**Hand-over after the visit to the radiotherapy physics group**

They are commissioning a treatment machine that combines a linear accelerator with a 0.35 T MR scanner. They need a motorised water phantom: a see-through basin in which an ionisation chamber is driven along three axes while the beam is on. Nothing they own may enter the field. Expect 40 a year. It is a premium product, where accuracy and safety come before price.

**It must fit**
- A 700 mm round bore, with 10 mm free all round. The flat couch top lies 195 mm below the bore's axis.
- A trolley top of 650 x 1,100 mm.
- Two people lifting it empty: 35 kg at most.

**It must do**
- Scan 340 mm across, 340 mm along the bore, and from the water surface to 200 mm deep.
- Move at 25 mm/s on each axis, in steps of 0.1 mm, and place the chamber within 0.25 mm.
- Carry 0.2 kg. Chambers have 7 mm stems, lie or stand, and use triaxial TNC plugs.
- Hold a second chamber still in the beam as a reference, set by hand.
- Give the room lasers a mark on both sides.
- Report the water level, so that the trolley's pump can stop.

**Supply and safety**
- The trolley gives 24 V and 72 W, a serial bus and two stop channels. Either channel alone must stop all motion, and the chamber must stay where it is without power.
- MR conditional at 0.35 T: no ferromagnetic part anywhere.
- The basin is filled with fresh water for a day's scans and drained afterwards.

**Our means:** the usual instrument maker's shop for metal, sheet, plastics and electronics, with outside suppliers for casting, moulding, printing, coating and catalogue parts.

---

## What the bore and the field decide

The basin is 540 mm wide. At couch level its lower corner lies √(270² + 195²) = 333 mm from the bore's axis, which leaves 17 mm. Handles and rails bring the width to 580 mm, but higher up, where the bore is wider.

The field rules out ferromagnetic steel and magnets, and so ordinary motors, bearings and screws. I use ultrasonic motors, zirconia or polymer bearings, and titanium screws.

## Loads

Estimated masses are 2.3 kg for the bridge, 2.3 kg for the carriage with column and motors, and 0.1 kg for the slide. The payload adds 0.2 kg. With the carriage at one end of its travel, one side carries half the bridge and 412/444 of the rest: 3.6 kg, or 35 N.

Water 300 mm deep loads the walls. As a free strip standing on the floor, a 10 mm wall sees 6 × 44 / 10² = 2.6 MPa, against the 5 to 10 MPa usually allowed for cast acrylic under lasting load. An 8 mm wall would also leave only 0.4 mm behind the blind M3 holes.

## Layout

| Choice | Kept | Weighed | Why it loses |
|---|---|---|---|
| Motors | ultrasonic | pneumatic | needs a compressor and air lines to each axis, and pressure to hold position |
| Drive along the bore | two screws, one motor | one screw at one side | drag D on the far side, 464 mm from the screw, loads the bushes with 464/86 = 5.4 D; at friction 0.2 this adds 2.2 D, half of it on the far side again, so the bridge binds |
| Lengthwise guides | two rods a side | one rod a side | twice the sag |
| Drive across | fixed screw, turning nut | turning screw | needs a motor and cable on the bridge as well as on the carriage |
| X and Z motors | sealed box behind the column | box on top of the column | it would reach 411 mm high and sweep into the reference arm at about 360 mm |

## Keeping the chamber at its height

The lengthwise rods are 10 mm aluminium with 530 mm between their end blocks. Two rods share 35 N. With clamped ends they sag 17.5 × 530³ / (192 × 70,000 × 491) = 0.4 mm at mid-span, or ±0.2 mm about the mean. One rod would give ±0.4 mm.

Two details make this hold:
- The rods sit 20 mm deep in their blocks. Set screws lock the lower ones, and M5 screws pull the upper ones in.
- The lower bushes guide, with 0.07 mm of play. The upper ones have 0.28 mm, so as not to fight them, but sit 0.1 mm lower and therefore still carry their share.

The cross rods sit only 7 mm deep and act as pinned. Free, they would sag 12.8 × 454³ / (48 × 70,000 × 491) = 0.7 mm. They are therefore screwed to rails on the bridge deck every 95 mm.

## Thrust and speed

| Axis | Motor | Transmission | Thrust before seals and gears | Rated | Needed |
|---|---|---|---|---|---|
| Y, along | 0.5 N m, 100 rpm | belt 48:32 up, 12 mm lead | 2π × 0.33 N m × 0.5 / 0.012 m = 87 N, at a screw efficiency of 0.5 | 70 N | about 10 N of friction, plus seals and chain |
| X, across | 0.1 N m, 150 rpm | mitre gears 1:1, 12 mm lead | 26 N | 21 N | about 5 N, plus chain |
| Z, upright | 0.1 N m, 150 rpm | belt 1:1, 25 mm lead | 15 N, at a screw efficiency of 0.6 | 12 N | 3 N of weight, plus friction |

Driven 1:1, the Y screws would move the bridge at only 20 mm/s. Geared up, they reach 30 mm/s. A second belt keeps both screws in step.

The steep Z screw can run back, but 3 N gives at most 3 × 25 / 2π = 12 N mm. The motor's own friction should hold that without power, but its specification gives no holding torque yet; the maker has to state one well above 12 N mm.

## Keeping water out of the drives

The Y motor stands dry behind the far wall. Before it passes that wall, each Y screw runs through a bearing block with a lip seal and gaskets. If a seal wears, two weep holes drain the housing.

The X and Z motors work under water in a milled box with a gasketed hood, two shaft seals and a leak sensor. An Oldham coupling joins the Z motor to its shaft, so the column can be set upright without bending anything.

## Acrylic moves more than aluminium

Over the 262 mm from the middle to the outermost screw, 20 K moves acrylic against aluminium by 0.25 mm, and soaking adds more. The plate behind the far wall therefore has slots with 1 mm each way under nylon washers, and one upright slot in the middle that keeps it centred. The drive frame is held at the far wall. At the front, a shoulder screw in a slot keeps it captive and central.

## Materials and processes

At 40 a year no mould or die pays, so parts are cut from stock.

| Pieces | Material | Process | What it asks of the shape |
|---|---|---|---|
| Basin, handles, reference arm | cast acrylic | routed, engraved, cemented | flat panels, blind threads |
| End blocks, carriage, motor box, column | aluminium 6061-T6, anodised | milled | cutter radii in pockets, bores from few sides |
| Bridge deck, cross bars | aluminium 6061-T6 | laser, holes finished | flat plate |
| Housing, chassis, brackets | aluminium 5052 | laser, bent | inside radius equal to thickness |
| Nut sleeve, drop shaft | titanium | turned | round, with small flats |
| Z slide, detector arm | acetal | milled | screwed pieces |
| Gaskets | EPDM | cut from 1.2 mm sheet | squeezed to 1 mm |

Motors, screws with nuts, rods, bearings, seals, belts, chain and sensors are bought.

## Leads, stop and level

Seven leads climb a duct outside the far wall and cross its rim into a tower. Five of them go on to the carriage in a chain lying on its side. At the left stop its loop needs 2 × 29 + 15 = 73 mm and has 86 mm.

Two switches in series feed the drivers, one held on by each stop channel. Position counting stays powered. The drivers use air-core transformers, since ferrite cores are magnetic.

The chambers' thin leads go to a folding post. The level probe hangs from the tower.

## Assembly and service

The basin is cemented, annealed and leak-tested. The whole drive frame is built on the bench, lowered in, and screwed through the far wall. Boards, belts, tower, chain and housing follow.

Each small motor has its own plug under the hood, and the Y motor is reached by taking off the housing. Changing a Y seal means draining the basin and lifting the frame out. I accept that in exchange for a dry motor.

## Check against the brief

| Target | Verdict |
|---|---|
| Bore, 10 mm free | met, 17 mm, with the reference arm pointing along the bore |
| Trolley top | met, 580 x 960 mm |
| 35 kg | to be weighed; estimate 31 kg, of which about 20 kg is acrylic |
| 340 x 340 mm, 200 mm deep | met: 380 x 380 mm, and 223 mm below the normal water line with a lying chamber; a standing one, 62 mm long with its tip up, needs the water at the fill limit and then reaches 315 − (37 + 62) = 216 mm |
| 25 mm/s | met by calculation, 30 mm/s on each axis |
| 0.1 mm steps | to be tested; the coarsest encoder count is 6 µm, but belts, gears and nuts lie between motor and chamber |
| Within 0.25 mm | to be tested, and may be missed with the full payload: uncorrected, sag is estimated to move the chamber ±0.22 mm in height and, at other places of the travel, ±0.22 mm along the bore. With the carriage at one side the bridge also rolls, which adds 0.4 × (35 − 13) / 35 × 220 / 444 = 0.12 mm across. Guide play comes on top. This is the weakest spot. The control therefore has to correct all three axes from a table of sag over the whole travel, measured on each phantom with its payload and full of water; that costs a measuring run, and the error that play leaves is still to be tested |
| 0.2 kg | met by calculation: 3 N of weight and about 4 N of guide friction against 12 N of Z thrust |
| Chambers, reference | met: 7.1 mm bores for lying and upright stems, TNC coupler, sliding arm on a ball head |
| Laser marks | met, a cross on each side wall 195 mm above the couch |
| Water level | met; the probe's rod spans the normal line and the fill limit |
| Fill and drain | only by a hose over the rim; there is no drain port, so the last water must be wiped out. This stays open: unless the group agrees to it, the front wall needs a port at floor level |
| 72 W | to be tested; three drivers at 1 A each would use all of it, before the probe's 0.5 W. The control therefore allows 1 A only to the axis that scans, and 0.8 A to each of the other two: 24 × (1 + 0.8 + 0.8) = 62 W, which leaves about 10 W for the probe and the logic; whether both axes keep their thrust at that current is part of the test |
| Stop, holding | to be tested; either switch alone cuts the drives, and motor friction should then hold the Z axis |
| MR conditional | materials chosen for it; whole unit, boards included, to be tested |
| Premium cost | not costed |

The motor drivers' 130 V stage is also unproven and goes on the bench first. The safety of 130 V under water isn't shown either: the motor box is earthed and its leak sensor is meant to stop the drives, but insulation, earth bond and cut-off must be proven before anyone reaches into the basin.

design.py (build123d, millimetres) builds the pieces and their assembly, and ends with product, the parts list, where each made piece names the folder of its shop programs. Its other words: bodies: what moves as one, the first standing still; joins: how the copies of a body hold; joints: a tree, each at 0 in the pose drawn; stops: copies that meet at the end of a range; loops: pins that close a linkage; couples: gears, screws, belts and cables; cables: drawn only; order: each copy with the way it comes from, and how far; show: about six seconds of the product at work; yearly: how many are made in a year; spec: the ratings, loads, sizes and flows of such a product; drives: what moves each axis; tools: tool points with their payload; unit: two parts of one bought reducer or screw. Part 1 of 4:

FILE: design.py
import math

from build123d import *


RIGHT, LEFT, BACK, FRONT, UP, DOWN = (1, 0, 0), (-1, 0, 0), (0, 1, 0), (0, -1, 0), (0, 0, 1), (0, 0, -1)
PITCH = {2: 0.4, 2.5: 0.45, 3: 0.5, 4: 0.7, 5: 0.8, 6: 1, 6.35: 1.27, 8: 1, 16: 1}
CLEAR = {2: 2.4, 2.5: 2.9, 3: 3.4, 4: 4.5, 5: 5.5}
HEAD_ROOM = {2.5: 5, 3: 6.5, 4: 8, 5: 10}
LEAD_IN = 0.4
PLAY = 0.05
DOWEL, DOWEL_ROOM, FIT = 4, 7, 0.02
DOWEL_SLOT = (DOWEL + 1, DOWEL + FIT)

Y_TRAVEL, X_TRAVEL, Z_TRAVEL = 380, 380, 242
LEAD, Z_LEAD, Z_STARTS = 12, 25, 8
BRIDGE_Y, CAR_X, SLIDE_Z = 330, -19, 274

# Basin
TANK_W, TANK_L, TANK_H, WALL = 540, 790, 345, 10
FLOOR_T = 15
HALF = TANK_W / 2
WATER_Z, FILL_Z, FILL_LINE = 255, 315, 140
TICK_STEP, TICKS, TICK_SHORT, TICK_LONG = 10, 16, 22, 42
MARK_W, MARK_DEPTH = 1.6, 0.3
TARGET_Y, TARGET_Z, TARGET = 263, 195, 100
HANDLE_Z, HANDLE_T, HANDLE_W, HANDLE_L, HANDLE_R, HANDLE_EDGE = 297, 15, 20, 200, 10, 6
HANDLE_X = HALF + HANDLE_W - HANDLE_L / 2
RIM_Z, RIM_BLOCK, RIM_SCREWS = 331, (34, 26, 10), 20
RIM_SIDE_Y, RIM_FAR_X = 37, -150
RIM_PLATE, RIM_PLATE_X, RIM_PLATE_STEP = (49, 25, 4), -179, 17

# Y axis; x is counted from the lead screw, outward
SIDE_X, SIDE_OUT, SCREW_Z = 242, 14, 73
ROD, ROD_SEAT, GUIDE, TIE = 10, 20, (-20, 29), (-5, 41)
ROD_LOCK, ROD_LOCK_L = 3, 4  # a set screw from below locks each end of a lower rod in its seat
Y_SCREW, JOURNAL, JOURNAL_FLAT = 8, 6, 0.5
BAR_T, BAR_W, BAR_AHEAD, BAR_SCREWS = 4, 25, 35, [(4, 10), (4, 30)]
BAR_HEEL = 18  # a bar's pads run on under the rods, and keep the front blocks from tipping
ANCHOR_SHOULDER, ANCHOR_THREAD, ANCHOR_TRAVEL = (7, 5.1), 7, 6  # DIN 923 M5 x 5, whose head clears the thickest bar
BLOCK_Z, BLOCK_IN, BLOCK_STEP = FLOOR_T + BAR_T, -32, 50
FRONT_Y, FRONT_L, FRONT_IN, FRONT_TOP, END_BUSH = 150, 40, -24, 89, (6, 8, 10)
FRONT_STEP_IN = -30  # leaves the Z slide room in the front corners
FAR_Y, FAR_L, FAR_IN, FAR_TOP = 720, 59, -14, 87
GASKET, GASKET_FREE = 1, 1.2
SQUEEZE = (GASKET_FREE - GASKET) / 2
CORNERS = [(x, SCREW_Z + z) for x in (-9.5, 9.5) for z in (-9.5, 9.5)]
BLOCK_SCREWS, BLOCK_DOWELS, TOP_SCREW_Y = [(-6.5, 60), (6.5, 60), (-10, 27)], [(6.5, 27), (6.5, 47)], 15  # rear screws and dowels
TIE_SINK_FRONT, TIE_SINK_FAR = 6, 25
COVER, COVER_T, SPIGOT, Y_SEAL, SEAL_LAND, LIP = 26, 7, 3, (10, 16, 4), 15, 0.3
Y_BEARING, Y_SPACER_D, REAR_FLOAT = (8, 19, 6), 10, 1.5  # 698
Y_KEY, KEY_SEAT, KEY_WAY, Y_END_THREAD = (2, 8), 1.2, 1, (6, 11)  # DIN 6885 A
BEARING, BEARING_FLANGE = (6, 13, 5), (15, 1)  # F686
BEARING_SEAT = BEARING[1] - FIT / 2  # K7
FLANGE_Z, FLANGE_T, SHAFT_WAY = (15.5, 116.5), 6, 14
SWELL, FLANGE_FIX, SLIP_WASHER = 1, (0, 101), (3.2, 7, 0.5)  # room each way for the acrylic to swell and shrink against the aluminium
FLANGE_SCREWS = [(-10, 101), (6, 101), *[(x, z) for x in (-26, 20) for z in range(37, 102, 16)]]
BUMPER_D, BUMPER_L = 16, 20
SWITCH, SWITCH_HOLES, SWITCH_SINK, FORK, BEAM = (26, 10, 9), (14, 22), 3, (8, 5), 2.5  # counted from the fork's tip
VANE, VANE_HOLES, OVERRUN = (30, 7, 1.5), (21, 27), 3.5  # a vane cuts its beam so far before the stop
Y_SWITCH = (BLOCK_IN, -11, 44)

# Bridge; y is counted from its front
BRIDGE_L, WIPER_T, WIPER_SCREWS = 110, 2, [(-25, 49), (2, 49)]
SLIDER_IN, SLIDER_Z, DECK_Z, DECK_T = -36, 20, 54, 5
DECK_TOP = DECK_Z + DECK_T
BUSH, ROD_WAY, WIPER_BORE = (10, 12, 20), 11, 11.2
BUSH_PRESS, GUIDE_PLAY, TIE_PLAY = 0.04, 0.09, 0.3  # pressing closes a bush's bore by its interference; the lower rods guide, and the upper ones only share the weight
TIE_DROP = 0.1  # the upper bushes sit lower than their rods, so that they rest on them
TIE_BUSH = (TIE[0], TIE[1] - TIE_DROP)
STACK_SCREWS, STACK_DOWELS, DECK_SCREWS = [(7.5, 35), (7.5, 75)], [(-10, 30), (-10, 80)], [(-19.5, 6), (-19.5, 104)]
NUT_BLOCK_IN, NUT_BLOCK_TOP = -15, 88
WINDOW_W, WINDOW_Z, WINDOW_DEPTH = 13, (62, 81), 20
Y_NUT, Y_NUT_Y, NUT_FLOAT, NUT_PIN = (19, 20, 19), BRIDGE_L / 2, 0.5, (3.1, 4.5)
X_RODS, X_ROD_Z, X_SEAT = (16, 97), 70, 7
X_SCREW, X_SCREW_Y, X_SCREW_Z, X_SCREW_LOCK = 8, 76, 72.5, -11.5
X_SPAN = 2 * (SIDE_X + NUT_BLOCK_IN + X_SEAT)
SUPPORT, SUPPORT_L, SUPPORT_SCREWS, SUPPORT_THREAD = 6, 450, range(-190, 191, 95), 5
STOP = (14, 9, 4)
SHAFT_SLOT = (398, 12)

# Carriage and motor box; x is counted from its middle, y from the bridge's front
CAR_W, CAR_Y, CAR_Z = 72, (-2, 106), (60, 85)
CAR_MID, CAR_L = sum(CAR_Y) / 2, CAR_Y[1] - CAR_Y[0]
Z_MOTOR_Y, X_MOTOR_Y = 31, X_SCREW_Y
NUT_BEARING, NUT_FLANGE, NUT_SEATS, NUT_ROOM = (12, 18, 4), (19.5, 0.8), (-16.2, 28), 21  # F6701
X_NUT, X_NUT_FLANGE, X_NUT_HOLES, X_NUT_THREAD, SLEEVE_BORE, SLEEVE_FACE = (12, 10), (20, 3), 8, 3, 8.6, -30
NUT_COLLAR, NUT_RING, RING_LOCK, GEAR_WELL = (13.6, 0.5), (19, 6.5), 3.5, (-13, 22, 25)
LINER, LINER_WAY, LINER_GAP, LINER_SINK = (10, 14, 20), 12, 7, 3.2
LINER_SCREWS = [(side * (CAR_W - LINER[2]) / 2, y) for side in (1, -1) for y in X_RODS]
MITRE_TEETH, MITRE_MODULE, MITRE_FACE, MITRE_HUB = 20, 1, 3.5, 20
NUT_GEAR, MOTOR_GEAR, KEY_GROOVE = dict(bore=12, hub=18, lock=16, phase=0.5), dict(bore=6, hub=14, lock=13, phase=0), (4, 2.5)
BOX_SCREWS, BOX_DOWELS = [(x, y) for x in (-31.5, 31.5) for y in (38, 61)], [(-12, 48), (12, 48)]
PLATE_TOP, PLINTH_TOP, HUB_ROOM = 89, 103, (16, 9)
HOOD_TOP, HOOD_ROOF, HOOD_ROOM, HOOD_CORNER, HOOD_EDGE = 167, 9, (54, 98), 10.5, 3
HOOD_Z = PLATE_TOP + GASKET
HOOD_SCREWS, HOOD_WELL, HOOD_SEAT = [(x, y) for x, _ in BOX_SCREWS[::2] for y in (6, 98)], 6, 120.5
MOTOR_SEAL, MOTOR_PILOT, ENCODER = (6, 12, 4), (12, 1.5), (28, 14)
SMALL_MOTOR = dict(body=40, flange=42, holes=17, length=26, shaft=23, round=10.5)
LARGE_MOTOR = dict(body=60, flange=65, holes=26, length=26, shaft=24, round=7)
MOTOR_FLANGE_T, MOTOR_SOCKET_X = 4, -17
X_SWITCH = (26, CAR_Y[1], 81)
GLAND_D, GLAND_H, GLANDS = 8, 15, {"x motor": (17, 58), "z motor": (17, 37), "hood earth": (17, 16)}
HOOD_EARTH, LEAK_SENSOR, LEAK_Y = (-17, 53), (20, 5, 2), 6.5

# Column
COLUMN_W, COLUMN_Y, COLUMN_Z, GROOVE = 28, (-38, -8), (47, 329), (17, 20)
COLUMN_L = COLUMN_Z[1] - COLUMN_Z[0]
GROOVE_END_R, FLANGE_PLAY = 5.2, 0.05  # the groove ends in two lips, just clear of the flange of the Z screw's fixed bearing
Z_FIXED = COLUMN_Z[0] - FLANGE_PLAY
TRACK_LIP, TRACK_W, TRACK_DEPTH, PIN_HOLE = 5, 4, 2, (11.25, 6, 2)
Z_SCREW, Z_SCREW_Y = 10, -27
COLUMN_ENDS, END_DOWELS, END_DOWEL, END_DOWEL_OUT = [(-4.5, -13), (4.5, -13)], [(-11.25, -23), (11.25, -23)], (2.5, 10), 3
MOUNT_Z, MOUNT_SLOTS, MOUNT_LOCKS, MOUNT_RECESS = (61, 88), [(-25, 68.5), (25, 68.5)], [(-19.5, 80), (19.5, 80)], (15, 8, 2.5)
COLUMN_SCREWS = [(x, z) for x in (-5.5, 5.5) for z in (67, 82)]
FOOT_Y, FOOT_T, TUB_H, TUB_FLOOR, TUB_SCREWS = (-37.5, 42), 10, 12, 1.5, [(0, -5), (0, 10)]
HEAD_X, HEAD_Y, HEAD_H = (-17, 29), (-39, -5), 14
Z_SWITCH = (HEAD_X[0], -44.5, COLUMN_Z[1] + HEAD_H / 2)
STRIP_W, STRIP_Y, STRIP_Z, SIDE_SCREW_Y, STRIP_SCREWS = 12, (-24, -8), 170, -15, (190, 305)
EYE_BLOCK, EYE_BLOCK_SCREW, EYE_SCREW, EYE_AT, EYE_D, EYE_BORE, EYE_T = (19, 14), -4.5, (-27, -10.5), (-43, -10.5), 19, 14, 4
DROP_D, DROP_BUSH_D, DROP_COLLAR, ECCENTRIC, BUSH_LOCK = 8, 18, (20, 4), 0.25, -3
COUPLING_D, COUPLING_HUB, COUPLING_DISC, TONGUE = 13, 6, 6, (3, 2.4)
BELT_PITCH, BELT_T = 2, 1  # 2GT
SMALL_PULLEY, LARGE_PULLEY, MOTOR_PULLEY = dict(teeth=20, belt=6, hub=0), dict(teeth=32, belt=9, hub=0), dict(teeth=48, belt=9, hub=7)
Z_PULLEY_Z, Z_FLOAT = 27.5, 0.5

# Z slide; z is counted from its lower stop face
SLIDE_W, SLIDE_H, SLIDE_FRONT, SLIDE_BACK, APRON, HOOK = 40, 40, -46, -29.3, 10, 1.7
GIBS, GIB_ROOM, GIB_PLAY, SIDE_PLAY = [(x, z) for x in (-11.25, 11.25) for z in (10, 26.5)], 0.1, 0.015, 0.03
Z_NUT, Z_NUT_Z, Z_NUT_SCREWS = (16, 19, 24), 4, (10, 22)
TOP_BAR_X, TOP_BAR, TOP_BAR_NOTCH, TOP_BAR_SCREWS = (-22, 26), (10, 11), (13.5, 4), [(-7, 34.5), (7, 34.5)]
ARM_NECK, ARM_HEAD, ARM_FRONT, ARM_T, ARM_SCREWS = 26, (40, 30), -108, 13, [(-8, -4.5), (8, -4.5)]
LEAD_SLOT, UPRIGHT_Y = (-61, 20, 8), -86
STEM, SADDLE, SADDLE_Y, SADDLE_LOCK, SADDLE_SCREWS = 7, (22, 16, 11), -99, -3.5, [(-7.5, 3.5), (7.5, 3.5)]
DETECTOR_Y = -137

# Cable tower and level probe
TOWER_X, TOWER_W, TOWER_D, DUCT_D, TUBE_R, TOWER_TOP = 235, 40, 30, 15, 3, 360
TOWER_WALL, DUCT_WALL, RIM_NOTCH = 3, 2, 32
TOWER_Y, DUCT_Y = TANK_L - WALL - TOWER_D / 2, TANK_L + DUCT_D / 2
TOWER_SCREWS, DUCT_SCREWS, DRIVER_WAY = (128, 290), (155, 275), 7
CAP_Z, CAP_SCREW_Z, WALL_OVER = (346, 363), 353, 1.6  # what goes over the wall takes its thickest sheet, 10 + 1.4 to ISO 7823-1
SHELF_Z, SHELF_T, SHELF_REACH, SHELF_DROP, SHELF_SCREWS = 334, 2, 28, 20, [(-12, 320), (12, 320)]
PROBE_X, PROBE_Y, PROBE_THREAD, PROBE_L = 226, 735, 12, 240  # M12 x 1, A-coded plug
PROBE_LEAD, PROBE_HOLE, PROBE_WASHER, GROMMET = (244, 340), 12.3, (12.5, 20, 1.5), (3.6, 6, 8, 1)
LEAD_SLIT = 4
LANES = {"y home": (220, 2.5), "x home": (224, 2.5), "z home": (228, 2.5), "hood earth": (232.5, 3),
         "x motor": (238, 4.5), "z motor": (244, 4.5), "supply probe": (249.5, 3.5)}  # x, diameter
LANE_Y, DUCT_PLUG_Z, DUCT_PLUG_H, DUCT_PLUG_OVER = 799, 118, 6, 0.4

# Cable chain
LINK, LINKS, LINK_W, LINK_H, CHAIN_Z, CHAIN_SAG = 20, 32, 15, 22, 180, 13
LINK_BEND, CHAIN_GROMMET = 40, (16, 20, 23, 1)
CHAIN_START, CHAIN_END, CHAIN_BENDS = (182, 748.5), (16, 84), ((20, 24), (24, 31))  # at the left stop the loop has 86 to turn in, and needs 73
CHAIN_SKEW = 31  # makes the spare length bow away from the far wall
TOWER_ANCHOR_HOLES, HOOD_ANCHOR_HOLES, ANCHOR_T = [(-15, 0), (-25, 0)], [(15, -3.5), (15, 3.5)], 3
LEDGE_W, LEDGE_T, LEDGE_REACH, LEDGE_DROP, LEDGE_SCREWS = 28, 3, 25, 24, [(-6, 150), (6, 150)]

# End housing and Y drive
HOUSE_L, HOUSE_H, HOUSE_T = 110, 120, 3
FOAM, FOAM_FREE = 2, 3
HOUSE_SKIRT, COVER_L = FLOOR_T + FOAM, HOUSE_L - FOAM
HOUSE_BACK, DUCT_Z, CORNER_GAP = TANK_L + HOUSE_L, HOUSE_H + GASKET, 0.2
CHASSIS_T, CHASSIS_HALF, CHASSIS_FRONT, CHASSIS_LIP, CHASSIS_PANEL = 4, 262, 797, 43, (116, 105)
CHASSIS_TOP = FLOOR_T + CHASSIS_T
CHASSIS_SCREWS = [(x, y) for x in (-245, 245) for y in (845, 875)] + [(0, 803.5)]
WEEP_HOLES, WEEP_GROOVE = [(-220, 810), (220, 810)], (6, 2)
EARTH_STUD, EARTH_SCREW, LUG_T, LUG_L, TOOTHED_T = (30, 804), (70, 58), 0.8, 14, 0.5
HOUSE_SCREWS = [(x, 34) for x in (-245, -120, 120, 245)]
SOCKET_Z, SOCKET_D, SOCKET_HOLE, SOCKET_WAY = 71, 16, 16.3, 24  # M16 x 1 panel socket
GUARD, GUARD_BACK, GUARD_CHEEK, GUARD_SCREWS = (110, 70, 40), 6, 10, [(x, z) for x in (-34, 34) for z in (47, 95)]
GUARD_SLEEVE, GUARD_HOLE = (4.3, 6, GUARD_BACK), 6.4
Y_MOTOR_X, Y_MOTOR_FACE, PULLEY_Y = -172, 843, 805
BRACKET_W, BRACKET_TOP, BRACKET_FOOT, BRACKET_SCREWS = 70, 107, 46, [(-22, -39.5), (22, -39.5)]
BRACKET_HOLES = [(Y_MOTOR_X + x, Y_MOTOR_FACE + y) for x, y in BRACKET_SCREWS]
IDLER_X, IDLER_Z, IDLER_SLEEVE = 192, 100.6, (4.1, 8, 12)
IDLER_ARM, IDLER_ARM_Z, IDLER_SCREWS, IDLER_TRAVEL = (12, 9), (59, 107), (69.5, 79.5), 8
BOARD, BOARD_T, BOARD_Y, BOARD_Z = (84, 72), 1.6, 850, 27
BOARD_HOLES = [(x, y) for x in (-38, 38) for y in (-32, 32)]
DRIVER_X, SUPPLY_X = {"y": -88, "x": 88, "z": 176}, 0
DRIVER_HEADERS = {"supply": (5, -22, -31), "motor": (10, 0, 31), "home": (3, 24, -31)}  # pins, x, y
SUPPLY_HEADERS = {"inlet": (10, 0, 31), "y": (5, -24, -31), "x": (5, -7, -31), "z": (5, 10, -31), "probe": (3, 25, -31)}
HEADER_PITCH, HEADER_H, PLUG_H = 2.5, 7, 9.8  # JST XH

# Cable post and reference arm
POST_X, POST_Y, POST_D, POST_Z, POST_PIVOT = 77, 822, 8, (127, 338), 136
POST_FOOT, POST_TAIL, POST_FOOT_SCREWS = (26, 20, 23), (14, 66, 7), (25, 55)
FORK_FLOOR, POST_FOLD = 4, (0, 94.3)
POST_FLATS, POST_SLEEVE, POST_SPRING, POST_STOP = (7, 25), (4.3, 9, 10), (4.3, 9, 1), (3, 24, 129.5)  # stop pin: diameter, length, z
LOOP, LOOP_Z, LOOP_WINDOW, LOOP_WINDOW_Z, LOOP_LOCK, LOOP_SCREWS = (33, 14, 67), 320, (21, 36), 24, 10, [(-7.5, 13), (7.5, 13)]
COUPLER_H, KNOB_Z, BARRELS, BARREL_L = 33, 32, [(-4, 10), (4, 26.5)], 20
TNC, TNC_PITCH, TNC_GRIP, TRIAX_PLUG = 11.1, 0.907, 8, (15, 30)  # 7/16-28 UNEF
JAW, JAW_MOUTH = WALL + WALL_OVER, 1
CLAMP_X, CLAMP_Y, CLAMP_D, CLAMP_Z, CLAMP_SCREW_Z, STUD = 7, TANK_L - WALL + JAW / 2, 25, (333, 352), 338.5, 6.35  # 1/4-20 UNC
BALL_Z, BALL_D, BALL_NECK = 381, 16, 21
REF_YAW, REF_DIP, REF_TIP = 3, 4.5, 13
REF_W, REF_T, REF_INNER, REF_OUTER, REF_SLOT, REF_SCREWS, REF_PIVOT = 16, 10, (-12, 300), (150, 390), (220, 140), (170, 205), 382
CLIP, CLIP_AXIS, INSERT_D = (24, 22, 20), 14, 8.7
FRICTION_WASHER, M4_WASHER, WAVE_WASHER = (4.3, 10, GASKET_FREE), (4.3, 9, 0.8), (4.3, 9, 0.5)


# Features that the pieces share

def block(x, y, z, mode=Mode.ADD):
    with Locations((sum(x) / 2, sum(y) / 2, sum(z) / 2)):
        Box(abs(x[1] - x[0]), abs(y[1] - y[0]), abs(z[1] - z[0]), mode=mode)


def about(middle, size):
    return middle - size / 2, middle + size / 2


def into(points, way, sink=0):
    """A place at each point, sunk along way, whose -z points along way."""
    return [Plane(Vector(p) + Vector(way) * sink, z_dir=-Vector(way)).location for p in points]


def on_x(x, points):
    return [(x, y, z) for y, z in points]


def on_y(y, points):
    return [(x, y, z) for x, z in points]


def on_z(z, points):
    return [(x, y, z) for x, y in points]


HANGING, STANDING = (Align.CENTER, Align.CENTER, Align.MAX), (Align.CENTER, Align.CENTER, Align.MIN)


def drilled(points, way, d, depth):
    with Locations(*into(points, way)):
        Cylinder(d / 2, depth, align=HANGING, mode=Mode.SUBTRACT)


def coned(points, way, mouth, d):
    with Locations(*into(points, way)):
        Cone(d / 2, mouth / 2, (mouth - d) / 2, align=HANGING, mode=Mode.SUBTRACT)


def seat(points, way, d, depth):
    drilled(points, way, d, depth)
    coned(points, way, d + 2 * LEAD_IN, d)


def tapped(points, way, size, screw_depth):
    """A blind thread, with room for the tap under the screw's tip."""
    run_out = 1.6 * PITCH[size]
    drilled(points, way, size, screw_depth + run_out)
    drilled(points, way, size - PITCH[size], screw_depth + 2 * run_out)


def countersunk(points, way, size, depth):
    drilled(points, way, CLEAR[size], depth)
    coned(points, way, 2.24 * size + 0.1, CLEAR[size])


def counterbored(points, way, size, depth, sink):
    drilled(points, way, CLEAR[size], depth)
    drilled(points, way, HEAD_ROOM[size], sink)


def flange_room(points, way, depth=BEARING_FLANGE[1]):
    drilled(points, way, BEARING_FLANGE[0] + 0.5, depth)
    coned([Vector(p) + Vector(way) * depth for p in points], way, BEARING_SEAT + 2 * LEAD_IN, BEARING_SEAT)


def ring(bore, outside, z0, z1, mode=Mode.ADD):
    with BuildSketch(Plane.XY.offset(z0)) as face:
        Circle(outside / 2)
        if bore:
            Circle(bore / 2, mode=Mode.SUBTRACT)
    extrude(face.sketch, z1 - z0, mode=mode)


def hexagon(across, z0, z1, mode=Mode.ADD):
    with BuildSketch(Plane.XY.offset(z0)) as face:
        RegularPolygon(across / 2, 6, major_radius=False)
    extrude(face.sketch, z1 - z0, mode=mode)


def bent_section(plane, t, leg_u, leg_v):
    """An angle of sheet with its outer corner at the origin; inner radius t."""
    u, v = math.copysign(1, leg_u), math.copysign(1, leg_v)
    with BuildSketch(plane) as section:
        Polygon((0, 0), (leg_u, 0), (leg_u, v * t), (u * t, v * t), (u * t, leg_v), (0, leg_v), align=None)
        fillet(section.vertices().sort_by_distance((0, 0, 0))[0], 2 * t)
        fillet(section.vertices().sort_by_distance((u * t, v * t, 0))[0], t)
    return section.sketch


# Basin: the panels are drawn flat, with their y as the height over the underside

ANCHOR_Y = BAR_W / 2 - BAR_AHEAD


def weep_grooves():
    with BuildSketch() as grooves:
        for x, y in WEEP_HOLES:
            SlotCenterPoint((x, (y + HOUSE_BACK) / 2), (x, y), WEEP_GROOVE[0])
    return grooves.sketch


def make_floor():
    with BuildPart() as floor:
        block((-HALF, HALF), (0, HOUSE_BACK), (0, FLOOR_T))
        tapped(on_z(FLOOR_T, CHASSIS_SCREWS + BRACKET_HOLES), DOWN, 4, 10)
        tapped([(0, FRONT_Y + ANCHOR_Y, FLOOR_T)], DOWN, 5, ANCHOR_THREAD)
        drilled(on_z(FLOOR_T, WEEP_HOLES), DOWN, CLEAR[4], FLOOR_T)  # drain what a worn shaft seal lets into the housing
        extrude(weep_grooves(), WEEP_GROOVE[1], mode=Mode.SUBTRACT)  # and lead it out over the couch
    return floor.part


SCALE_LINES = [((0, WATER_Z - TICK_STEP * (TICKS - 0.5)), (0, WATER_Z + TICK_STEP / 2)), ((-FILL_LINE / 2, FILL_Z), (FILL_LINE / 2, FILL_Z))]
for k in range(TICKS):
    reach = (TICK_SHORT if k % 5 else TICK_LONG) / 2
    SCALE_LINES.append(((-reach, WATER_Z - k * TICK_STEP), (reach, WATER_Z - k * TICK_STEP)))


def square_lines(x, y, side):
    corners = [(x + u * side / 2, y + v * side / 2) for u, v in ((-1, -1), (1, -1), (1, 1), (-1, 1))]
    return list(zip(corners, corners[1:] + corners[:1]))


def cross_lines(x, y, length):
    return [((x - length / 2, y), (x + length / 2, y)), ((x, y - length / 2), (x, y + length / 2))]


def target_lines(side):
    return square_lines(side * TARGET_Y, TARGET_Z, TARGET) + cross_lines(side * TARGET_Y, TARGET_Z, TARGET + 20)


TARGET_CIRCLE = TARGET - 1


def engraved(z, lines, circle=None):
    with BuildSketch(Plane.XY.offset(z)) as marks:
        if circle:
            with Locations(circle[:2]):
                Circle((circle[2] + MARK_W) / 2)
                Circle((circle[2] - MARK_W) / 2, mode=Mode.SUBTRACT)
        for a, b in lines:
            SlotCenterPoint((Vector(a) + Vector(b)) / 2, b, MARK_W)
    extrude(marks.sketch, -MARK_DEPTH, mode=Mode.SUBTRACT)


def make_front_wall():
    with BuildPart() as wall:
        block((-HALF, HALF), (FLOOR_T, TANK_H), (0, WALL))
        engraved(WALL, SCALE_LINES)
    return wall.part


def pair(middle, spacing, z):
    return [(middle - spacing / 2, z), (middle + spacing / 2, z)]


def both_sides(points):
    """Points that are counted from the right lead screw, and their twins on the left."""
    return [(side * (SIDE_X + p[0]), *p[1:]) for side in (1, -1) for p in points]


RIM_PLATE_HOLES = [(RIM_PLATE_X + k * RIM_PLATE_STEP, RIM_Z) for k in (-1, 0, 1)]
RIM_FAR_HOLES = [(RIM_FAR_X, RIM_Z - 7), (RIM_FAR_X, RIM_Z + 7)]
RIM_SIDE_HOLES = [(RIM_SIDE_Y, RIM_Z - 7), (RIM_SIDE_Y, RIM_Z + 7)]
WALL_THREAD, WALL_HOLE = 6, DOWEL + 2 * SWELL


def make_far_wall():
    with BuildPart() as wall:
        block((-HALF, HALF), (FLOOR_T, TANK_H), (0, WALL))
        drilled(on_z(0, both_sides([(0, SCREW_Z)])), UP, SHAFT_WAY, WALL)
        drilled(on_z(0, both_sides(BLOCK_SCREWS + BLOCK_DOWELS)), UP, WALL_HOLE, WALL)
        tapped(on_z(0, both_sides(FLANGE_SCREWS) + [FLANGE_FIX] + [(TOWER_X, z) for z in DUCT_SCREWS] + RIM_FAR_HOLES), UP, 3, WALL_THREAD)
        tapped(on_z(WALL, RIM_PLATE_HOLES), DOWN, 3, WALL_THREAD)
        tapped(on_z(WALL, [(TOWER_X, z) for z in TOWER_SCREWS]), DOWN, 2.5, 5)
    return wall.part


def make_side_wall(side):
    with BuildPart() as wall:
        block((side * WALL, side * (TANK_L - WALL)), (FLOOR_T, TANK_H), (0, WALL))
        engraved(WALL, target_lines(side), (side * TARGET_Y, TARGET_Z, TARGET_CIRCLE))
        if side > 0:
            tapped(on_z(WALL, RIM_SIDE_HOLES), DOWN, 3, WALL_THREAD)
    return wall.part


def make_side_wall_right():
    return make_side_wall(1)


def make_side_wall_left():
    return make_side_wall(-1)


def make_handle(notch=False):
    with BuildPart() as handle:
        with BuildSketch() as plan:
            Rectangle(HANDLE_L, HANDLE_W, align=(Align.CENTER, Align.MIN))
            fillet(plan.vertices().group_by(Axis.Y)[-1], HANDLE_R)
        extrude(amount=HANDLE_T)
        fillet([e for e in handle.edges().filter_by(Plane.XY) if e.center().Y > 1], HANDLE_EDGE)
        if notch:
            with BuildSketch():
                with Locations((TOWER_X - HANDLE_X, 0)):
                    RectangleRounded(TOWER_W + 1, 2 * DUCT_D + 0.6, TUBE_R + 0.2)
            extrude(amount=HANDLE_T, mode=Mode.SUBTRACT)
    return handle.part


def make_duct_handle():
    return make_handle(notch=True)


def make_side_rail():
    with BuildPart() as rail:
        block(about(0, TANK_L), (0, HANDLE_W), (0, HANDLE_T))
        fillet(rail.edges().filter_by(Axis.X).group_by(Axis.Y)[-1], HANDLE_EDGE)
    return rail.part


def make_rim_block():
    """Seat for set-up aids, with two M5 holes."""
    with BuildPart() as part:
        with BuildSketch():
            RectangleRounded(*RIM_BLOCK[:2], 2)
        extrude(amount=RIM_BLOCK[2])
        counterbored(on_z(RIM_BLOCK[2], [(0, -7), (0, 7)]), DOWN, 3, RIM_BLOCK[2], 4)
        drilled(on_z(RIM_BLOCK[2], pair(0, RIM_SCREWS, 0)), DOWN, 5, RIM_BLOCK[2])
    return part.part


def make_rim_plate():
    with BuildPart() as plate:
        with BuildSketch():
            RectangleRounded(*RIM_PLATE[:2], 4)
            with GridLocations(RIM_PLATE_STEP, 0, 3, 1):
                Circle(CLEAR[3] / 2, mode=Mode.SUBTRACT)
        extrude(amount=RIM_PLATE[2])
    return plate.part


# Y axis

def make_cross_bar():
    """A shoulder screw in the front bar's slot keeps the frame captive and on the basin's centre line, and lets the floor grow."""
    with BuildPart() as bar:
        with BuildSketch() as plan:
            with Locations((0, ANCHOR_Y)):
                Rectangle(2 * (SIDE_X + SIDE_OUT), BAR_W)
            with Locations(*both_sides([((BLOCK_IN + SIDE_OUT) / 2, (FRONT_L + BAR_HEEL - BAR_AHEAD) / 2)])):
                Rectangle(SIDE_OUT - BLOCK_IN, FRONT_L + BAR_HEEL + BAR_AHEAD)
            fillet(plan.vertices(), 4)
            with Locations((0, ANCHOR_Y)):
                SlotCenterToCenter(ANCHOR_TRAVEL, ANCHOR_SHOULDER[0] + 0.2, rotation=90, mode=Mode.SUBTRACT)
        extrude(amount=BAR_T)
        countersunk(on_z(0, both_sides(BAR_SCREWS)), UP, 4, BAR_T)
    return bar.part


FRONT_LOCK, FAR_LOCK = (GUIDE[0], FRONT_L - ROD_SEAT / 2), (GUIDE[0], ROD_SEAT / 2)


def end_block(length, inner, step_in, top):
    with BuildSketch(Plane.XZ) as section:
        Polygon((step_in, BLOCK_Z), (SIDE_OUT, BLOCK_Z), (SIDE_OUT, top), (inner, top), (inner, BLOCK_STEP), (step_in, BLOCK_STEP), align=None)
    extrude(section.sketch, -length)
    tapped(on_z(BLOCK_Z, BAR_SCREWS), UP, 4, 8)


def make_front_block(side):
    with BuildPart() as part:
        end_block(FRONT_L, FRONT_IN, FRONT_STEP_IN, FRONT_TOP)
        seat(on_y(FRONT_L, [GUIDE, TIE]), FRONT, ROD, ROD_SEAT)
        drilled(on_z(BLOCK_Z, [FRONT_LOCK]), UP, ROD_LOCK, GUIDE[1] - BLOCK_Z)
        seat([(0, FRONT_L, SCREW_Z)], FRONT, END_BUSH[1], END_BUSH[2] + 3)
        counterbored(on_y(0, [TIE]), BACK, 5, FRONT_L - ROD_SEAT, TIE_SINK_FRONT)
        if side < 0:
            mirror(about=Plane.YZ, mode=Mode.REPLACE)
    return part.part


def make_front_block_right():
    return make_front_block(1)


def make_front_block_left():
    return make_front_block(-1)


Y_SWITCH_HOLES = [(Y_SWITCH[0], Y_SWITCH[1] + y, Y_SWITCH[2]) for y in SWITCH_HOLES]


def make_bearing_block(side):
    with BuildPart() as part:
        end_block(FAR_L, FAR_IN, BLOCK_IN, FAR_TOP)
        seat(on_y(0, [GUIDE, TIE]), BACK, ROD, ROD_SEAT)
        drilled(on_z(BLOCK_Z, [FAR_LOCK]), UP, ROD_LOCK, GUIDE[1] - BLOCK_Z)
        counterbored(on_y(FAR_L, [TIE]), FRONT, 5, FAR_L - ROD_SEAT, TIE_SINK_FAR)
        seat([(0, 0, SCREW_Z)], BACK, Y_BEARING[1], SPIGOT + Y_BEARING[2])
        drilled([(0, 0, SCREW_Z)], BACK, SHAFT_WAY, FAR_L)
        tapped(on_y(0, CORNERS), BACK, 3, 8)
        tapped(on_y(FAR_L, BLOCK_SCREWS), FRONT, 4, 9.5)
        seat(on_y(FAR_L, BLOCK_DOWELS), FRONT, DOWEL - FIT, DOWEL_ROOM + 1)
        tapped([(0, TOP_SCREW_Y, FAR_TOP)], DOWN, 3, 4)
        if side > 0:
            tapped(Y_SWITCH_HOLES, RIGHT, 2.5, 4)
        else:
            mirror(about=Plane.YZ, mode=Mode.REPLACE)
    return part.part


def make_bearing_block_right():
    return make_bearing_block(1)


def make_bearing_block_left():
    return make_bearing_block(-1)


COVER_HOLES = [(x, z - SCREW_Z) for x, z in CORNERS]
COVER_GASKET_BORE = Y_BEARING[1] - 0.5  # stretched onto the spigot


def make_seal_cover():
    """Its spigot centres the seal in the bearing's bore, and clamps the outer ring."""
    with BuildPart() as cover:
        with BuildSketch():
            RectangleRounded(COVER, COVER, 2)
        extrude(amount=COVER_T)
        ring(0, Y_BEARING[1] - 2 * FIT, -GASKET - SPIGOT, 0)
        seat([(0, 0, -GASKET - SPIGOT)], UP, Y_SEAL[1], GASKET + SPIGOT + Y_SEAL[2])
        drilled([(0, 0, 0)], UP, Y_SEAL[0] + 1, COVER_T)
        drilled(on_z(0, COVER_HOLES), UP, CLEAR[3], COVER_T)
    return cover.part


def make_cover_gasket():
    with BuildPart() as gasket:
        with BuildSketch():
            RectangleRounded(COVER + 2, COVER + 2, 3)
            Circle(COVER_GASKET_BORE / 2, mode=Mode.SUBTRACT)
            with Locations(*COVER_HOLES):
                Circle(CLEAR[3] / 2, mode=Mode.SUBTRACT)
        extrude(amount=GASKET_FREE)
    return gasket.part


def make_wall_gasket():
    """Hangs on its block's two dowels while the frame goes in."""
    with BuildPart() as gasket:
        with BuildSketch():
            Polygon((BLOCK_IN, BLOCK_Z), (SIDE_OUT, BLOCK_Z), (SIDE_OUT, FAR_TOP), (FAR_IN - 1, FAR_TOP), (FAR_IN - 1, BLOCK_STEP), (BLOCK_IN, BLOCK_STEP), align=None)
            with Locations((0, SCREW_Z)):
                Circle(SHAFT_WAY / 2, mode=Mode.SUBTRACT)
            with Locations(*BLOCK_SCREWS):
                Circle(CLEAR[4] / 2, mode=Mode.SUBTRACT)
            with Locations(*BLOCK_DOWELS):
                Circle(DOWEL / 2, mode=Mode.SUBTRACT)
        extrude(amount=GASKET_FREE)
    return gasket.part


def make_housing_front():
    """Backs both bearing blocks, on their dowels, and carries the screws' rear bearings close to the belts. The wall is fast to its middle and slides in the slots."""
    with BuildPart() as plate:
        with BuildSketch():
            with Locations((0, sum(FLANGE_Z) / 2)):
                RectangleRounded(TANK_W - 2 * HOUSE_T - 1, FLANGE_Z[1] - FLANGE_Z[0], 4)
            with Locations(*both_sides(FLANGE_SCREWS)):
                SlotCenterToCenter(2 * SWELL, CLEAR[3], mode=Mode.SUBTRACT)
            with Locations(FLANGE_FIX):
                SlotCenterToCenter(2 * SWELL, CLEAR[3], rotation=90, mode=Mode.SUBTRACT)
        extrude(amount=FLANGE_T)
        seat(on_z(0, both_sides([(0, SCREW_Z)])), UP, Y_BEARING[1], FLANGE_T)
        drilled(on_z(0, both_sides(BLOCK_SCREWS)), UP, CLEAR[4], FLANGE_T)
        drilled(on_z(0, both_sides(BLOCK_DOWELS)), UP, DOWEL + 2 * PLAY, FLANGE_T)
        drilled(on_z(0, [EARTH_SCREW, *[(IDLER_X, z) for z in IDLER_SCREWS]]), UP, 4, FLANGE_T)
    return plate.part


IDLER_SLOT = IDLER_SCREWS[1] - IDLER_SCREWS[0] + IDLER_TRAVEL


def make_idler_arm():
    """Slides up to tension the cross belt."""
    with BuildPart() as arm:
        with BuildSketch():
            with Locations((0, sum(IDLER_ARM_Z) / 2)):
                RectangleRounded(IDLER_ARM[0], IDLER_ARM_Z[1] - IDLER_ARM_Z[0], 2)
            with Locations((0, sum(IDLER_SCREWS) / 2)):
                SlotCenterToCenter(IDLER_SLOT, CLEAR[4], rotation=90, mode=Mode.SUBTRACT)
        extrude(amount=IDLER_ARM[1])
        drilled([(0, IDLER_Z, 0)], UP, 4, IDLER_ARM[1])
    return arm.part


ROD_Y = (FRONT_Y + FRONT_L - ROD_SEAT, FAR_Y + ROD_SEAT)
ROD_L = ROD_Y[1] - ROD_Y[0]
TIE_THREAD = 11


def make_tie_rod():
    """A second guide on each side, which also ties the end blocks together."""
    with BuildPart() as rod:
        ring(0, ROD - FIT, 0, ROD_L)
        chamfer(rod.edges().filter_by(GeomType.CIRCLE), 0.5)
        tapped([(0, 0, 0)], UP, 5, TIE_THREAD)
        tapped([(0, 0, ROD_L)], DOWN, 5, TIE_THREAD)
    return rod.part


def make_bumper():
    with BuildPart() as bumper:
        ring(0, BUMPER_D, 0, BUMPER_L)
        chamfer(bumper.edges().group_by(Axis.Z)[-1], 0.5)
        seat([(0, 0, BUMPER_L)], DOWN, ROD - 0.1, BUMPER_L)
    return bumper.part


# The nut on a Y screw's end clamps pulleys, spacers and both inner rings against the shoulder of its seal land
Y_BEARING_Y, Y_PULLEY_L = (FAR_Y + SPIGOT, TANK_L + REAR_FLOAT), LARGE_PULLEY["belt"] + 3
Y_STACK_END = PULLEY_Y + 2 * Y_PULLEY_L
BEARING_SPACER_L, PULLEY_SPACER_L = Y_BEARING_Y[1] - Y_BEARING_Y[0] - Y_BEARING[2], PULLEY_Y - Y_BEARING_Y[1] - Y_BEARING[2]
Y_SPACER_BORE = Y_BEARING[0] + 2 * PLAY


def make_y_spacer(length):
    with BuildPart() as spacer:
        ring(Y_SPACER_BORE, Y_SPACER_D, 0, length)
    return spacer.part


def make_bearing_spacer():
    return make_y_spacer(BEARING_SPACER_L)


def make_pulley_spacer():
    return make_y_spacer(PULLEY_SPACER_L)


def make_end_spacer():
    return make_y_spacer(Y_PULLEY_L)


def make_vane():
    """Its tip is the origin."""
    with BuildPart() as vane:
        block((0, VANE[0]), about(0, VANE[1]), (0, VANE[2]))
        drilled([(x, 0, 0) for x in VANE_HOLES], UP, CLEAR[2.5], VANE[2])
    return vane.part


Y_START = FRONT_Y + FRONT_L + BUMPER_L
Y_VANE = (SLIDER_IN, FAR_Y + Y_SWITCH[1] + BEAM + OVERRUN - Y_START - Y_TRAVEL, Y_SWITCH[2])
X_VANE = (X_TRAVEL / 2 + X_SWITCH[0] - BEAM - OVERRUN, BRIDGE_L, X_SWITCH[2])
Z_VANE = (-SLIDE_W / 2, Z_SWITCH[1] + BEAM, Z_SWITCH[2] + OVERRUN - COLUMN_Z[0] - Z_TRAVEL)
VANE_THREAD = 4.5


# Bridge

def dowel_seats(part, z, way):
    """A reamed hole places the block on the deck's front dowel, and a slot squares it on the rear one, whatever their distance."""
    seat(on_z(z, STACK_DOWELS[:1]), way, DOWEL + FIT, DOWEL_ROOM)
    with BuildSketch(Plane.XY.offset(z)) as slot:
        with Locations(STACK_DOWELS[1]):
            SlotOverall(*DOWEL_SLOT, rotation=90)
    extrude(slot.sketch, DOWEL_ROOM, dir=way, mode=Mode.SUBTRACT)
    chamfer(part.edges(Select.LAST).filter_by_position(Axis.Z, z, z), LEAD_IN)


def make_slide_block():
    with BuildPart() as part:
        block((SLIDER_IN, SIDE_OUT), (WIPER_T, BRIDGE_L - WIPER_T), (SLIDER_Z, DECK_Z))
        for y, way in ((WIPER_T, BACK), (BRIDGE_L - WIPER_T, FRONT)):
            seat(on_y(y, [GUIDE, TIE_BUSH]), way, BUSH[1], BUSH[2])
            tapped(on_y(y, WIPER_SCREWS), way, 3, 6)
        drilled(on_y(0, [GUIDE, TIE_BUSH]), BACK, ROD_WAY, BRIDGE_L)
        counterbored(on_z(SLIDER_Z, STACK_SCREWS), UP, 4, DECK_Z - SLIDER_Z, 7)
        dowel_seats(part, DECK_Z, DOWN)
        tapped(on_z(DECK_Z, DECK_SCREWS), DOWN, 3, 7)
        tapped([(Y_VANE[0], Y_VANE[1] - y, Y_VANE[2]) for y in VANE_HOLES], RIGHT, 2.5, VANE_THREAD)
    return part.part


def make_wiper_plate():
    """Keeps the bushes in and meets the bumpers."""
    with BuildPart() as plate:
        with BuildSketch() as face:
            with Locations(((SLIDER_IN + SIDE_OUT) / 2, (SLIDER_Z + DECK_TOP) / 2)):
                RectangleRounded(SIDE_OUT - SLIDER_IN, DECK_TOP - SLIDER_Z, 1)
            with Locations(GUIDE):
                Circle(WIPER_BORE / 2, mode=Mode.SUBTRACT)
                Rectangle(TIE[0] - GUIDE[0], 3, align=(Align.MIN, Align.CENTER), mode=Mode.SUBTRACT)
            with Locations((TIE[0], TIE[1] - 4)):
                SlotCenterToCenter(8, WIPER_BORE, rotation=90, mode=Mode.SUBTRACT)
            with Locations(*WIPER_SCREWS):
                Circle(CLEAR[3] / 2, mode=Mode.SUBTRACT)
        extrude(amount=WIPER_T)
    return plate.part


STOP_SCREWS = both_sides(DECK_SCREWS[:1])
SUPPORT_HOLES = [(x, y) for y in X_RODS for x in SUPPORT_SCREWS]


def make_bridge_deck():
    with BuildPart() as deck:
        with BuildSketch():
            with Locations((0, BRIDGE_L / 2)):
                Rectangle(2 * (SIDE_X + SIDE_OUT), BRIDGE_L - 2 * WIPER_T)
            with Locations((0, Z_MOTOR_Y)):
                SlotOverall(*SHAFT_SLOT, mode=Mode.SUBTRACT)
        extrude(amount=DECK_T)
        drilled(on_z(0, both_sides(STACK_SCREWS)), UP, CLEAR[4], DECK_T)
        drilled(on_z(0, both_sides(STACK_DOWELS)), UP, DOWEL - FIT, DECK_T)
        drilled(on_z(0, STOP_SCREWS + SUPPORT_HOLES), UP, CLEAR[3], DECK_T)
    return deck.part


def make_rod_support():
    """Joins an X rod and the deck into one beam."""
    with BuildPart() as support:
        block(about(0, SUPPORT), about(0, SUPPORT), about(0, SUPPORT_L))
        drilled([(-SUPPORT / 2, 0, z) for z in SUPPORT_SCREWS], RIGHT, CLEAR[3], SUPPORT)
    return support.part


def make_nut_block(side):
    """The nut floats across its screw in a pocket that the deck closes; a screw's tip keeps it from turning."""
    with BuildPart() as part:
        block((NUT_BLOCK_IN, SIDE_OUT), (0, BRIDGE_L), (DECK_TOP, NUT_BLOCK_TOP))
        with BuildSketch(Plane.XZ):
            with Locations((0, sum(WINDOW_Z) / 2)):
                RectangleRounded(WINDOW_W, WINDOW_Z[1] - WINDOW_Z[0], 3)
        extrude(amount=-WINDOW_DEPTH, mode=Mode.SUBTRACT)
        with BuildSketch(Plane.XY.offset(DECK_TOP)):
            with Locations((0, Y_NUT_Y)):
                RectangleRounded(Y_NUT[0] + 2 * NUT_FLOAT, Y_NUT[1] + PLAY, 3.2)
        extrude(amount=SCREW_Z + Y_NUT[2] / 2 + NUT_FLOAT - DECK_TOP, mode=Mode.SUBTRACT)
        drilled([(0, BRIDGE_L, SCREW_Z)], FRONT, Y_SCREW + 2, BRIDGE_L - WINDOW_DEPTH)
        seat([(NUT_BLOCK_IN, y, X_ROD_Z) for y in X_RODS], RIGHT, ROD, X_SEAT)
        seat([(NUT_BLOCK_IN, X_SCREW_Y, X_SCREW_Z)], RIGHT, X_SCREW, X_SEAT)
        drilled([(X_SCREW_LOCK, X_SCREW_Y, NUT_BLOCK_TOP)], DOWN, 3, NUT_BLOCK_TOP - X_SCREW_Z)
        drilled([(SIDE_OUT, Y_NUT_Y, SCREW_Z)], LEFT, 3, SIDE_OUT)
        tapped(on_z(DECK_TOP, STACK_SCREWS), UP, 4, 8)
        dowel_seats(part, DECK_TOP, UP)
        if side > 0:
            tapped([(X_VANE[0] + x - SIDE_X, *X_VANE[1:]) for x in VANE_HOLES], FRONT, 2.5, VANE_THREAD)
        else:
            mirror(about=Plane.YZ, mode=Mode.REPLACE)
    return part.part


def make_nut_block_right():
    return make_nut_block(1)


def make_nut_block_left():
    return make_nut_block(-1)


STOP_Y = DECK_SCREWS[0][1]
STOP_OFFSET = NUT_BLOCK_IN - STOP[0] / 2 - DECK_SCREWS[0][0]


def make_x_stop():
    with BuildPart() as stop:
        with BuildSketch():
            with Locations((STOP_OFFSET, 0)):
                RectangleRounded(*STOP[:2], 3)
        extrude(amount=STOP[2])
        countersunk([(0, 0, STOP[2])], DOWN, 3, STOP[2])
    return stop.part


# Carriage and motor box

STOP_FACE = SIDE_X + NUT_BLOCK_IN - STOP[0] - X_TRAVEL / 2
X_SWITCH_HOLES = [(X_SWITCH[0] - x, *X_SWITCH[1:]) for x in SWITCH_HOLES]


def liner_slots():
    with BuildSketch(Plane.XY.offset(CAR_Z[0])) as slots:
        with Locations(*[(0, y) for y in X_RODS]):
            SlotOverall(CAR_W + 20, LINER_GAP)
    return slots.sketch


NUT_ENDS = (NUT_SEATS[0] - NUT_FLANGE[1], NUT_SEATS[1] + NUT_FLANGE[1])
SLEEVE_HEAD, SLEEVE_END, RING_X = NUT_ENDS[0] - NUT_COLLAR[1], NUT_ENDS[1] + NUT_RING[1], NUT_ENDS[1] + RING_LOCK
X_NUT_SCREWS = [tuple(place.position)[:2] for place in PolarLocations(X_NUT_HOLES, 3)]

def make_carriage():
    with BuildPart() as part:
        block(about(0, CAR_W), CAR_Y, CAR_Z)
        with BuildSketch(Plane.XY.offset(CAR_Z[0])):
            with Locations((sum(GEAR_WELL[:2]) / 2, X_SCREW_Y)):
                RectangleRounded(GEAR_WELL[1] - GEAR_WELL[0], GEAR_WELL[2], 3.5)
        extrude(amount=CAR_Z[1] - CAR_Z[0], mode=Mode.SUBTRACT)
        with BuildSketch(Plane.XY.offset(CAR_Z[0])):
            with Locations(*[(side * (STOP_FACE + 10), STOP_Y + STOP[1] / 2 + 0.5 - 10) for side in (1, -1)]):
                RectangleRounded(20, 20, 3)
        extrude(amount=DECK_TOP + STOP[2] + 0.5 - CAR_Z[0], mode=Mode.SUBTRACT)
        for x, way, seat_x in zip(about(0, CAR_W), (RIGHT, LEFT), NUT_SEATS):
            seat([(x, y, X_ROD_Z) for y in X_RODS], way, LINER[1], LINER[2])
            drilled([(x, X_SCREW_Y, X_SCREW_Z)], way, NUT_ROOM, abs(x - seat_x))
            drilled([(x, X_SCREW_Y, X_SCREW_Z)], way, NUT_BEARING[1] - FIT, CAR_W / 2)
        drilled([(0, Z_MOTOR_Y, CAR_Z[1])], DOWN, COUPLING_D + 1.5, CAR_Z[1] - CAR_Z[0])
        drilled([(-CAR_W / 2, y, X_ROD_Z) for y in X_RODS], RIGHT, LINER_WAY, CAR_W)
        extrude(liner_slots(), X_ROD_Z - CAR_Z[0], mode=Mode.SUBTRACT)
        drilled(on_z(CAR_Z[1], LINER_SCREWS), DOWN, HEAD_ROOM[3], LINER_SINK)
        drilled(on_z(CAR_Z[1], LINER_SCREWS), DOWN, 3, CAR_Z[1] - X_ROD_Z)
        drilled([(RING_X, X_SCREW_Y, CAR_Z[1])], DOWN, CLEAR[3], CAR_Z[1] - X_SCREW_Z)  # key way to the nut ring's set screw
        tapped(on_z(CAR_Z[1], BOX_SCREWS), DOWN, 3, 5)
        seat(on_z(CAR_Z[1], BOX_DOWELS), DOWN, DOWEL - FIT, DOWEL_ROOM)
        tapped(on_y(CAR_Y[0], MOUNT_SLOTS), BACK, 4, 6.5)
        tapped(on_y(CAR_Y[0], MOUNT_LOCKS), BACK, 3, 6)
        tapped(X_SWITCH_HOLES, FRONT, 2.5, 4)
    return part.part


def make_nut_sleeve():
    """Turns in the carriage, clear of the X screw. It takes the gear's set screw and the ring's thread, M12 x 1, and the polymer nut is screwed to its head."""
    with BuildPart() as sleeve:
        ring(SLEEVE_BORE, X_NUT_FLANGE[0], SLEEVE_FACE, SLEEVE_HEAD)
        ring(SLEEVE_BORE, NUT_COLLAR[0], SLEEVE_HEAD, NUT_ENDS[0])
        ring(SLEEVE_BORE, NUT_BEARING[0], NUT_ENDS[0], SLEEVE_END)
        chamfer(sleeve.edges().group_by(Axis.Z)[-1].sort_by(SortBy.RADIUS)[-1], LEAD_IN)
        drilled([(0, 0, SLEEVE_FACE)], UP, X_NUT[0], X_NUT[1] + 0.5)
        tapped(on_z(SLEEVE_FACE, X_NUT_SCREWS), UP, 2, X_NUT_THREAD)
        block((NUT_BEARING[0] / 2 - JOURNAL_FLAT, NUT_BEARING[0]), about(0, NUT_BEARING[0]), about(NUT_GEAR["lock"], 5), Mode.SUBTRACT)
    return sleeve.part


RING_PINS = [(0, -7.75), (0, 7.75)]


def make_nut_ring():
    """Takes the end play out of the turning nut's two bearings; a set screw locks it."""
    with BuildPart() as part:
        ring(0, NUT_COLLAR[0], 0, NUT_COLLAR[1])
        ring(0, NUT_RING[0], NUT_COLLAR[1], NUT_RING[1])
        drilled([(0, 0, 0)], UP, NUT_BEARING[0], NUT_RING[1])  # M12 x 1
        drilled(on_z(NUT_RING[1], RING_PINS), DOWN, 1.5, 2.5)
        drilled([(NUT_RING[0] / 2, 0, RING_LOCK)], LEFT, 3, NUT_RING[0] / 2)
    return part.part


def motor_holes(motor, x=0, y=0):
    return [(x + u * motor["holes"], y + v * motor["holes"]) for u in (-1, 1) for v in (-1, 1)]


MOTOR_AXES = [(0, Z_MOTOR_Y), (0, X_MOTOR_Y)]
MOTOR_SCREWS = [hole for axis in MOTOR_AXES for hole in motor_holes(SMALL_MOTOR, *axis)]


def box_outline(z):
    with BuildSketch(Plane.XY.offset(z)) as outline:
        with Locations((0, CAR_MID)):
            RectangleRounded(CAR_W, CAR_L, HOOD_EDGE + 1)
    return outline.sketch


def hood_room(z, play=0):
    with BuildSketch(Plane.XY.offset(z)) as room:
        with Locations((0, CAR_MID)):
            RectangleRounded(HOOD_ROOM[0] - play, HOOD_ROOM[1] - play, HOOD_CORNER)
    return room.sketch


def key_groove():
    """Lets a key reach the motor gear's set screw."""
    with BuildSketch(Plane.XY.offset(CAR_Z[1])) as groove:
        SlotCenterPoint((CAR_W / 4, X_MOTOR_Y), (0, X_MOTOR_Y), KEY_GROOVE[0])
    return groove.sketch


def make_motor_plate():
    with BuildPart() as plate:
        extrude(box_outline(CAR_Z[1]), PLATE_TOP - CAR_Z[1])
        extrude(hood_room(PLATE_TOP, 0.4), PLINTH_TOP - PLATE_TOP)
        seat(on_z(PLINTH_TOP, MOTOR_AXES), DOWN, MOTOR_SEAL[1], MOTOR_PILOT[1] + MOTOR_SEAL[2])
        drilled(on_z(PLINTH_TOP, MOTOR_AXES), DOWN, JOURNAL + 1, PLINTH_TOP - CAR_Z[1])
        drilled(on_z(CAR_Z[1], MOTOR_AXES), UP, *HUB_ROOM)
        extrude(key_groove(), KEY_GROOVE[1], mode=Mode.SUBTRACT)
        tapped(on_z(PLINTH_TOP, MOTOR_SCREWS), DOWN, 3, 6)
        drilled(on_z(CAR_Z[1], BOX_SCREWS), UP, CLEAR[3], PLATE_TOP - CAR_Z[1])
        seat(on_z(CAR_Z[1], BOX_DOWELS), UP, DOWEL + FIT, DOWEL_ROOM)
        drilled(on_z(CAR_Z[1], HOOD_SCREWS), UP, 3, PLATE_TOP - CAR_Z[1])
    return plate.part


def make_hood_gasket():
    with BuildPart() as gasket:
        extrude(box_outline(0), GASKET_FREE)
        extrude(hood_room(0), GASKET_FREE, mode=Mode.SUBTRACT)
        drilled(on_z(0, HOOD_SCREWS + BOX_SCREWS), UP, CLEAR[3], GASKET_FREE)
    return gasket.part


CAR_ANCHOR_HOLES = [(CHAIN_END[0] + x, CHAIN_END[1] + y) for x, y in HOOD_ANCHOR_HOLES]


def make_motor_hood():
    """Four screws from above close it on the motor plate, and four more hold the whole box on the carriage."""
    with BuildPart() as hood:
        extrude(box_outline(HOOD_Z), HOOD_TOP - HOOD_Z)
        fillet(hood.edges().group_by(Axis.Z)[-1], HOOD_EDGE)
        extrude(hood_room(HOOD_Z), HOOD_TOP - HOOD_ROOF - HOOD_Z, mode=Mode.SUBTRACT)
        drilled(on_z(HOOD_TOP, HOOD_SCREWS + BOX_SCREWS), DOWN, HOOD_WELL, HOOD_TOP - HOOD_SEAT)
        drilled(on_z(HOOD_Z, HOOD_SCREWS + BOX_SCREWS), UP, CLEAR[3], HOOD_SEAT - HOOD_Z)
        tapped(on_z(HOOD_TOP, CAR_ANCHOR_HOLES), DOWN, 3, 5)
        drilled(on_z(HOOD_TOP, GLANDS.values()), DOWN, GLAND_D, HOOD_ROOF)  # M8 x 1
        tapped([(*HOOD_EARTH, HOOD_TOP - HOOD_ROOF)], UP, 4, 5)
    return hood.part


# Column; its z starts at the foot

def up_column(points):
    return [(*p[:-1], p[-1] - COLUMN_Z[0]) for p in points]


STRIP_HOLES = [(SIDE_SCREW_Y, z) for z in STRIP_SCREWS]
EYE_HOLE = (SIDE_SCREW_Y, COLUMN_Z[1] + EYE_BLOCK_SCREW)
TRACK_Y = (COLUMN_Y[0] + TRACK_LIP, COLUMN_Y[0] + TRACK_LIP + TRACK_W)


def make_column():
    """The lips at the groove's lower end keep the fixed bearing in the foot when the screw is pushed upward."""
    with BuildPart() as column:
        with BuildSketch():
            with Locations((0, sum(COLUMN_Y) / 2)):
                Rectangle(COLUMN_W, COLUMN_Y[1] - COLUMN_Y[0])
            with Locations(*pair(0, COLUMN_W, sum(TRACK_Y) / 2)):
                Rectangle(2 * TRACK_DEPTH, TRACK_W, mode=Mode.SUBTRACT)
        extrude(amount=COLUMN_L)
        with BuildSketch(Plane.XZ.offset(-COLUMN_Y[0])):
            with Locations((0, COLUMN_L)):
                RectangleRounded(GROOVE[0], 2 * COLUMN_L, GROOVE_END_R)
            Rectangle(BEARING[1], COLUMN_L)
        extrude(amount=-GROOVE[1], mode=Mode.SUBTRACT)
        tapped(on_z(0, COLUMN_ENDS), UP, 4, 7)
        tapped(on_z(COLUMN_L, COLUMN_ENDS), DOWN, 4, 7)
        for z, way in ((0, UP), (COLUMN_L, DOWN)):
            seat(on_z(z, END_DOWELS), way, END_DOWEL[0] - FIT, END_DOWEL[1] - END_DOWEL_OUT + 1)
        drilled(up_column(on_y(COLUMN_Y[1], COLUMN_SCREWS)), FRONT, 4, COLUMN_Y[1] - COLUMN_Y[0] - GROOVE[1])
        tapped(up_column(on_x(COLUMN_W / 2, STRIP_HOLES)), LEFT, 3, 4.5)
        tapped(up_column(on_x(-COLUMN_W / 2, [EYE_HOLE])), RIGHT, 3, 4.5)
        drilled([(side * PIN_HOLE[0], COLUMN_Y[0], z) for side in (1, -1) for z in (PIN_HOLE[1], COLUMN_L - PIN_HOLE[1])], BACK, PIN_HOLE[2], 3)
    return column.part


def make_column_mount():
    """The play round its screws lets the column be set upright, half a degree each way; the coupling on the drop shaft takes up the 0.3 of offset."""
    with BuildPart() as plate:
        block(about(0, CAR_W), (COLUMN_Y[1], CAR_Y[0]), MOUNT_Z)
        with BuildSketch(Plane.XZ.offset(-COLUMN_Y[1])):
            with Locations(*MOUNT_SLOTS):
                SlotOverall(*MOUNT_RECESS[:2])
        extrude(amount=-MOUNT_RECESS[2], mode=Mode.SUBTRACT)
        with BuildSketch(Plane.XZ.offset(-COLUMN_Y[1])):
            with Locations(*MOUNT_SLOTS):
                SlotOverall(MOUNT_RECESS[0] - MOUNT_RECESS[1] + CLEAR[4], CLEAR[4])
        extrude(amount=COLUMN_Y[1] - CAR_Y[0], mode=Mode.SUBTRACT)
        drilled(on_y(COLUMN_Y[1], MOUNT_LOCKS), BACK, CLEAR[3], CAR_Y[0] - COLUMN_Y[1])
        countersunk(on_y(CAR_Y[0], COLUMN_SCREWS), FRONT, 4, CAR_Y[0] - COLUMN_Y[1])
    return plate.part


Z_AXES = [(0, Z_SCREW_Y), (0, Z_MOTOR_Y)]
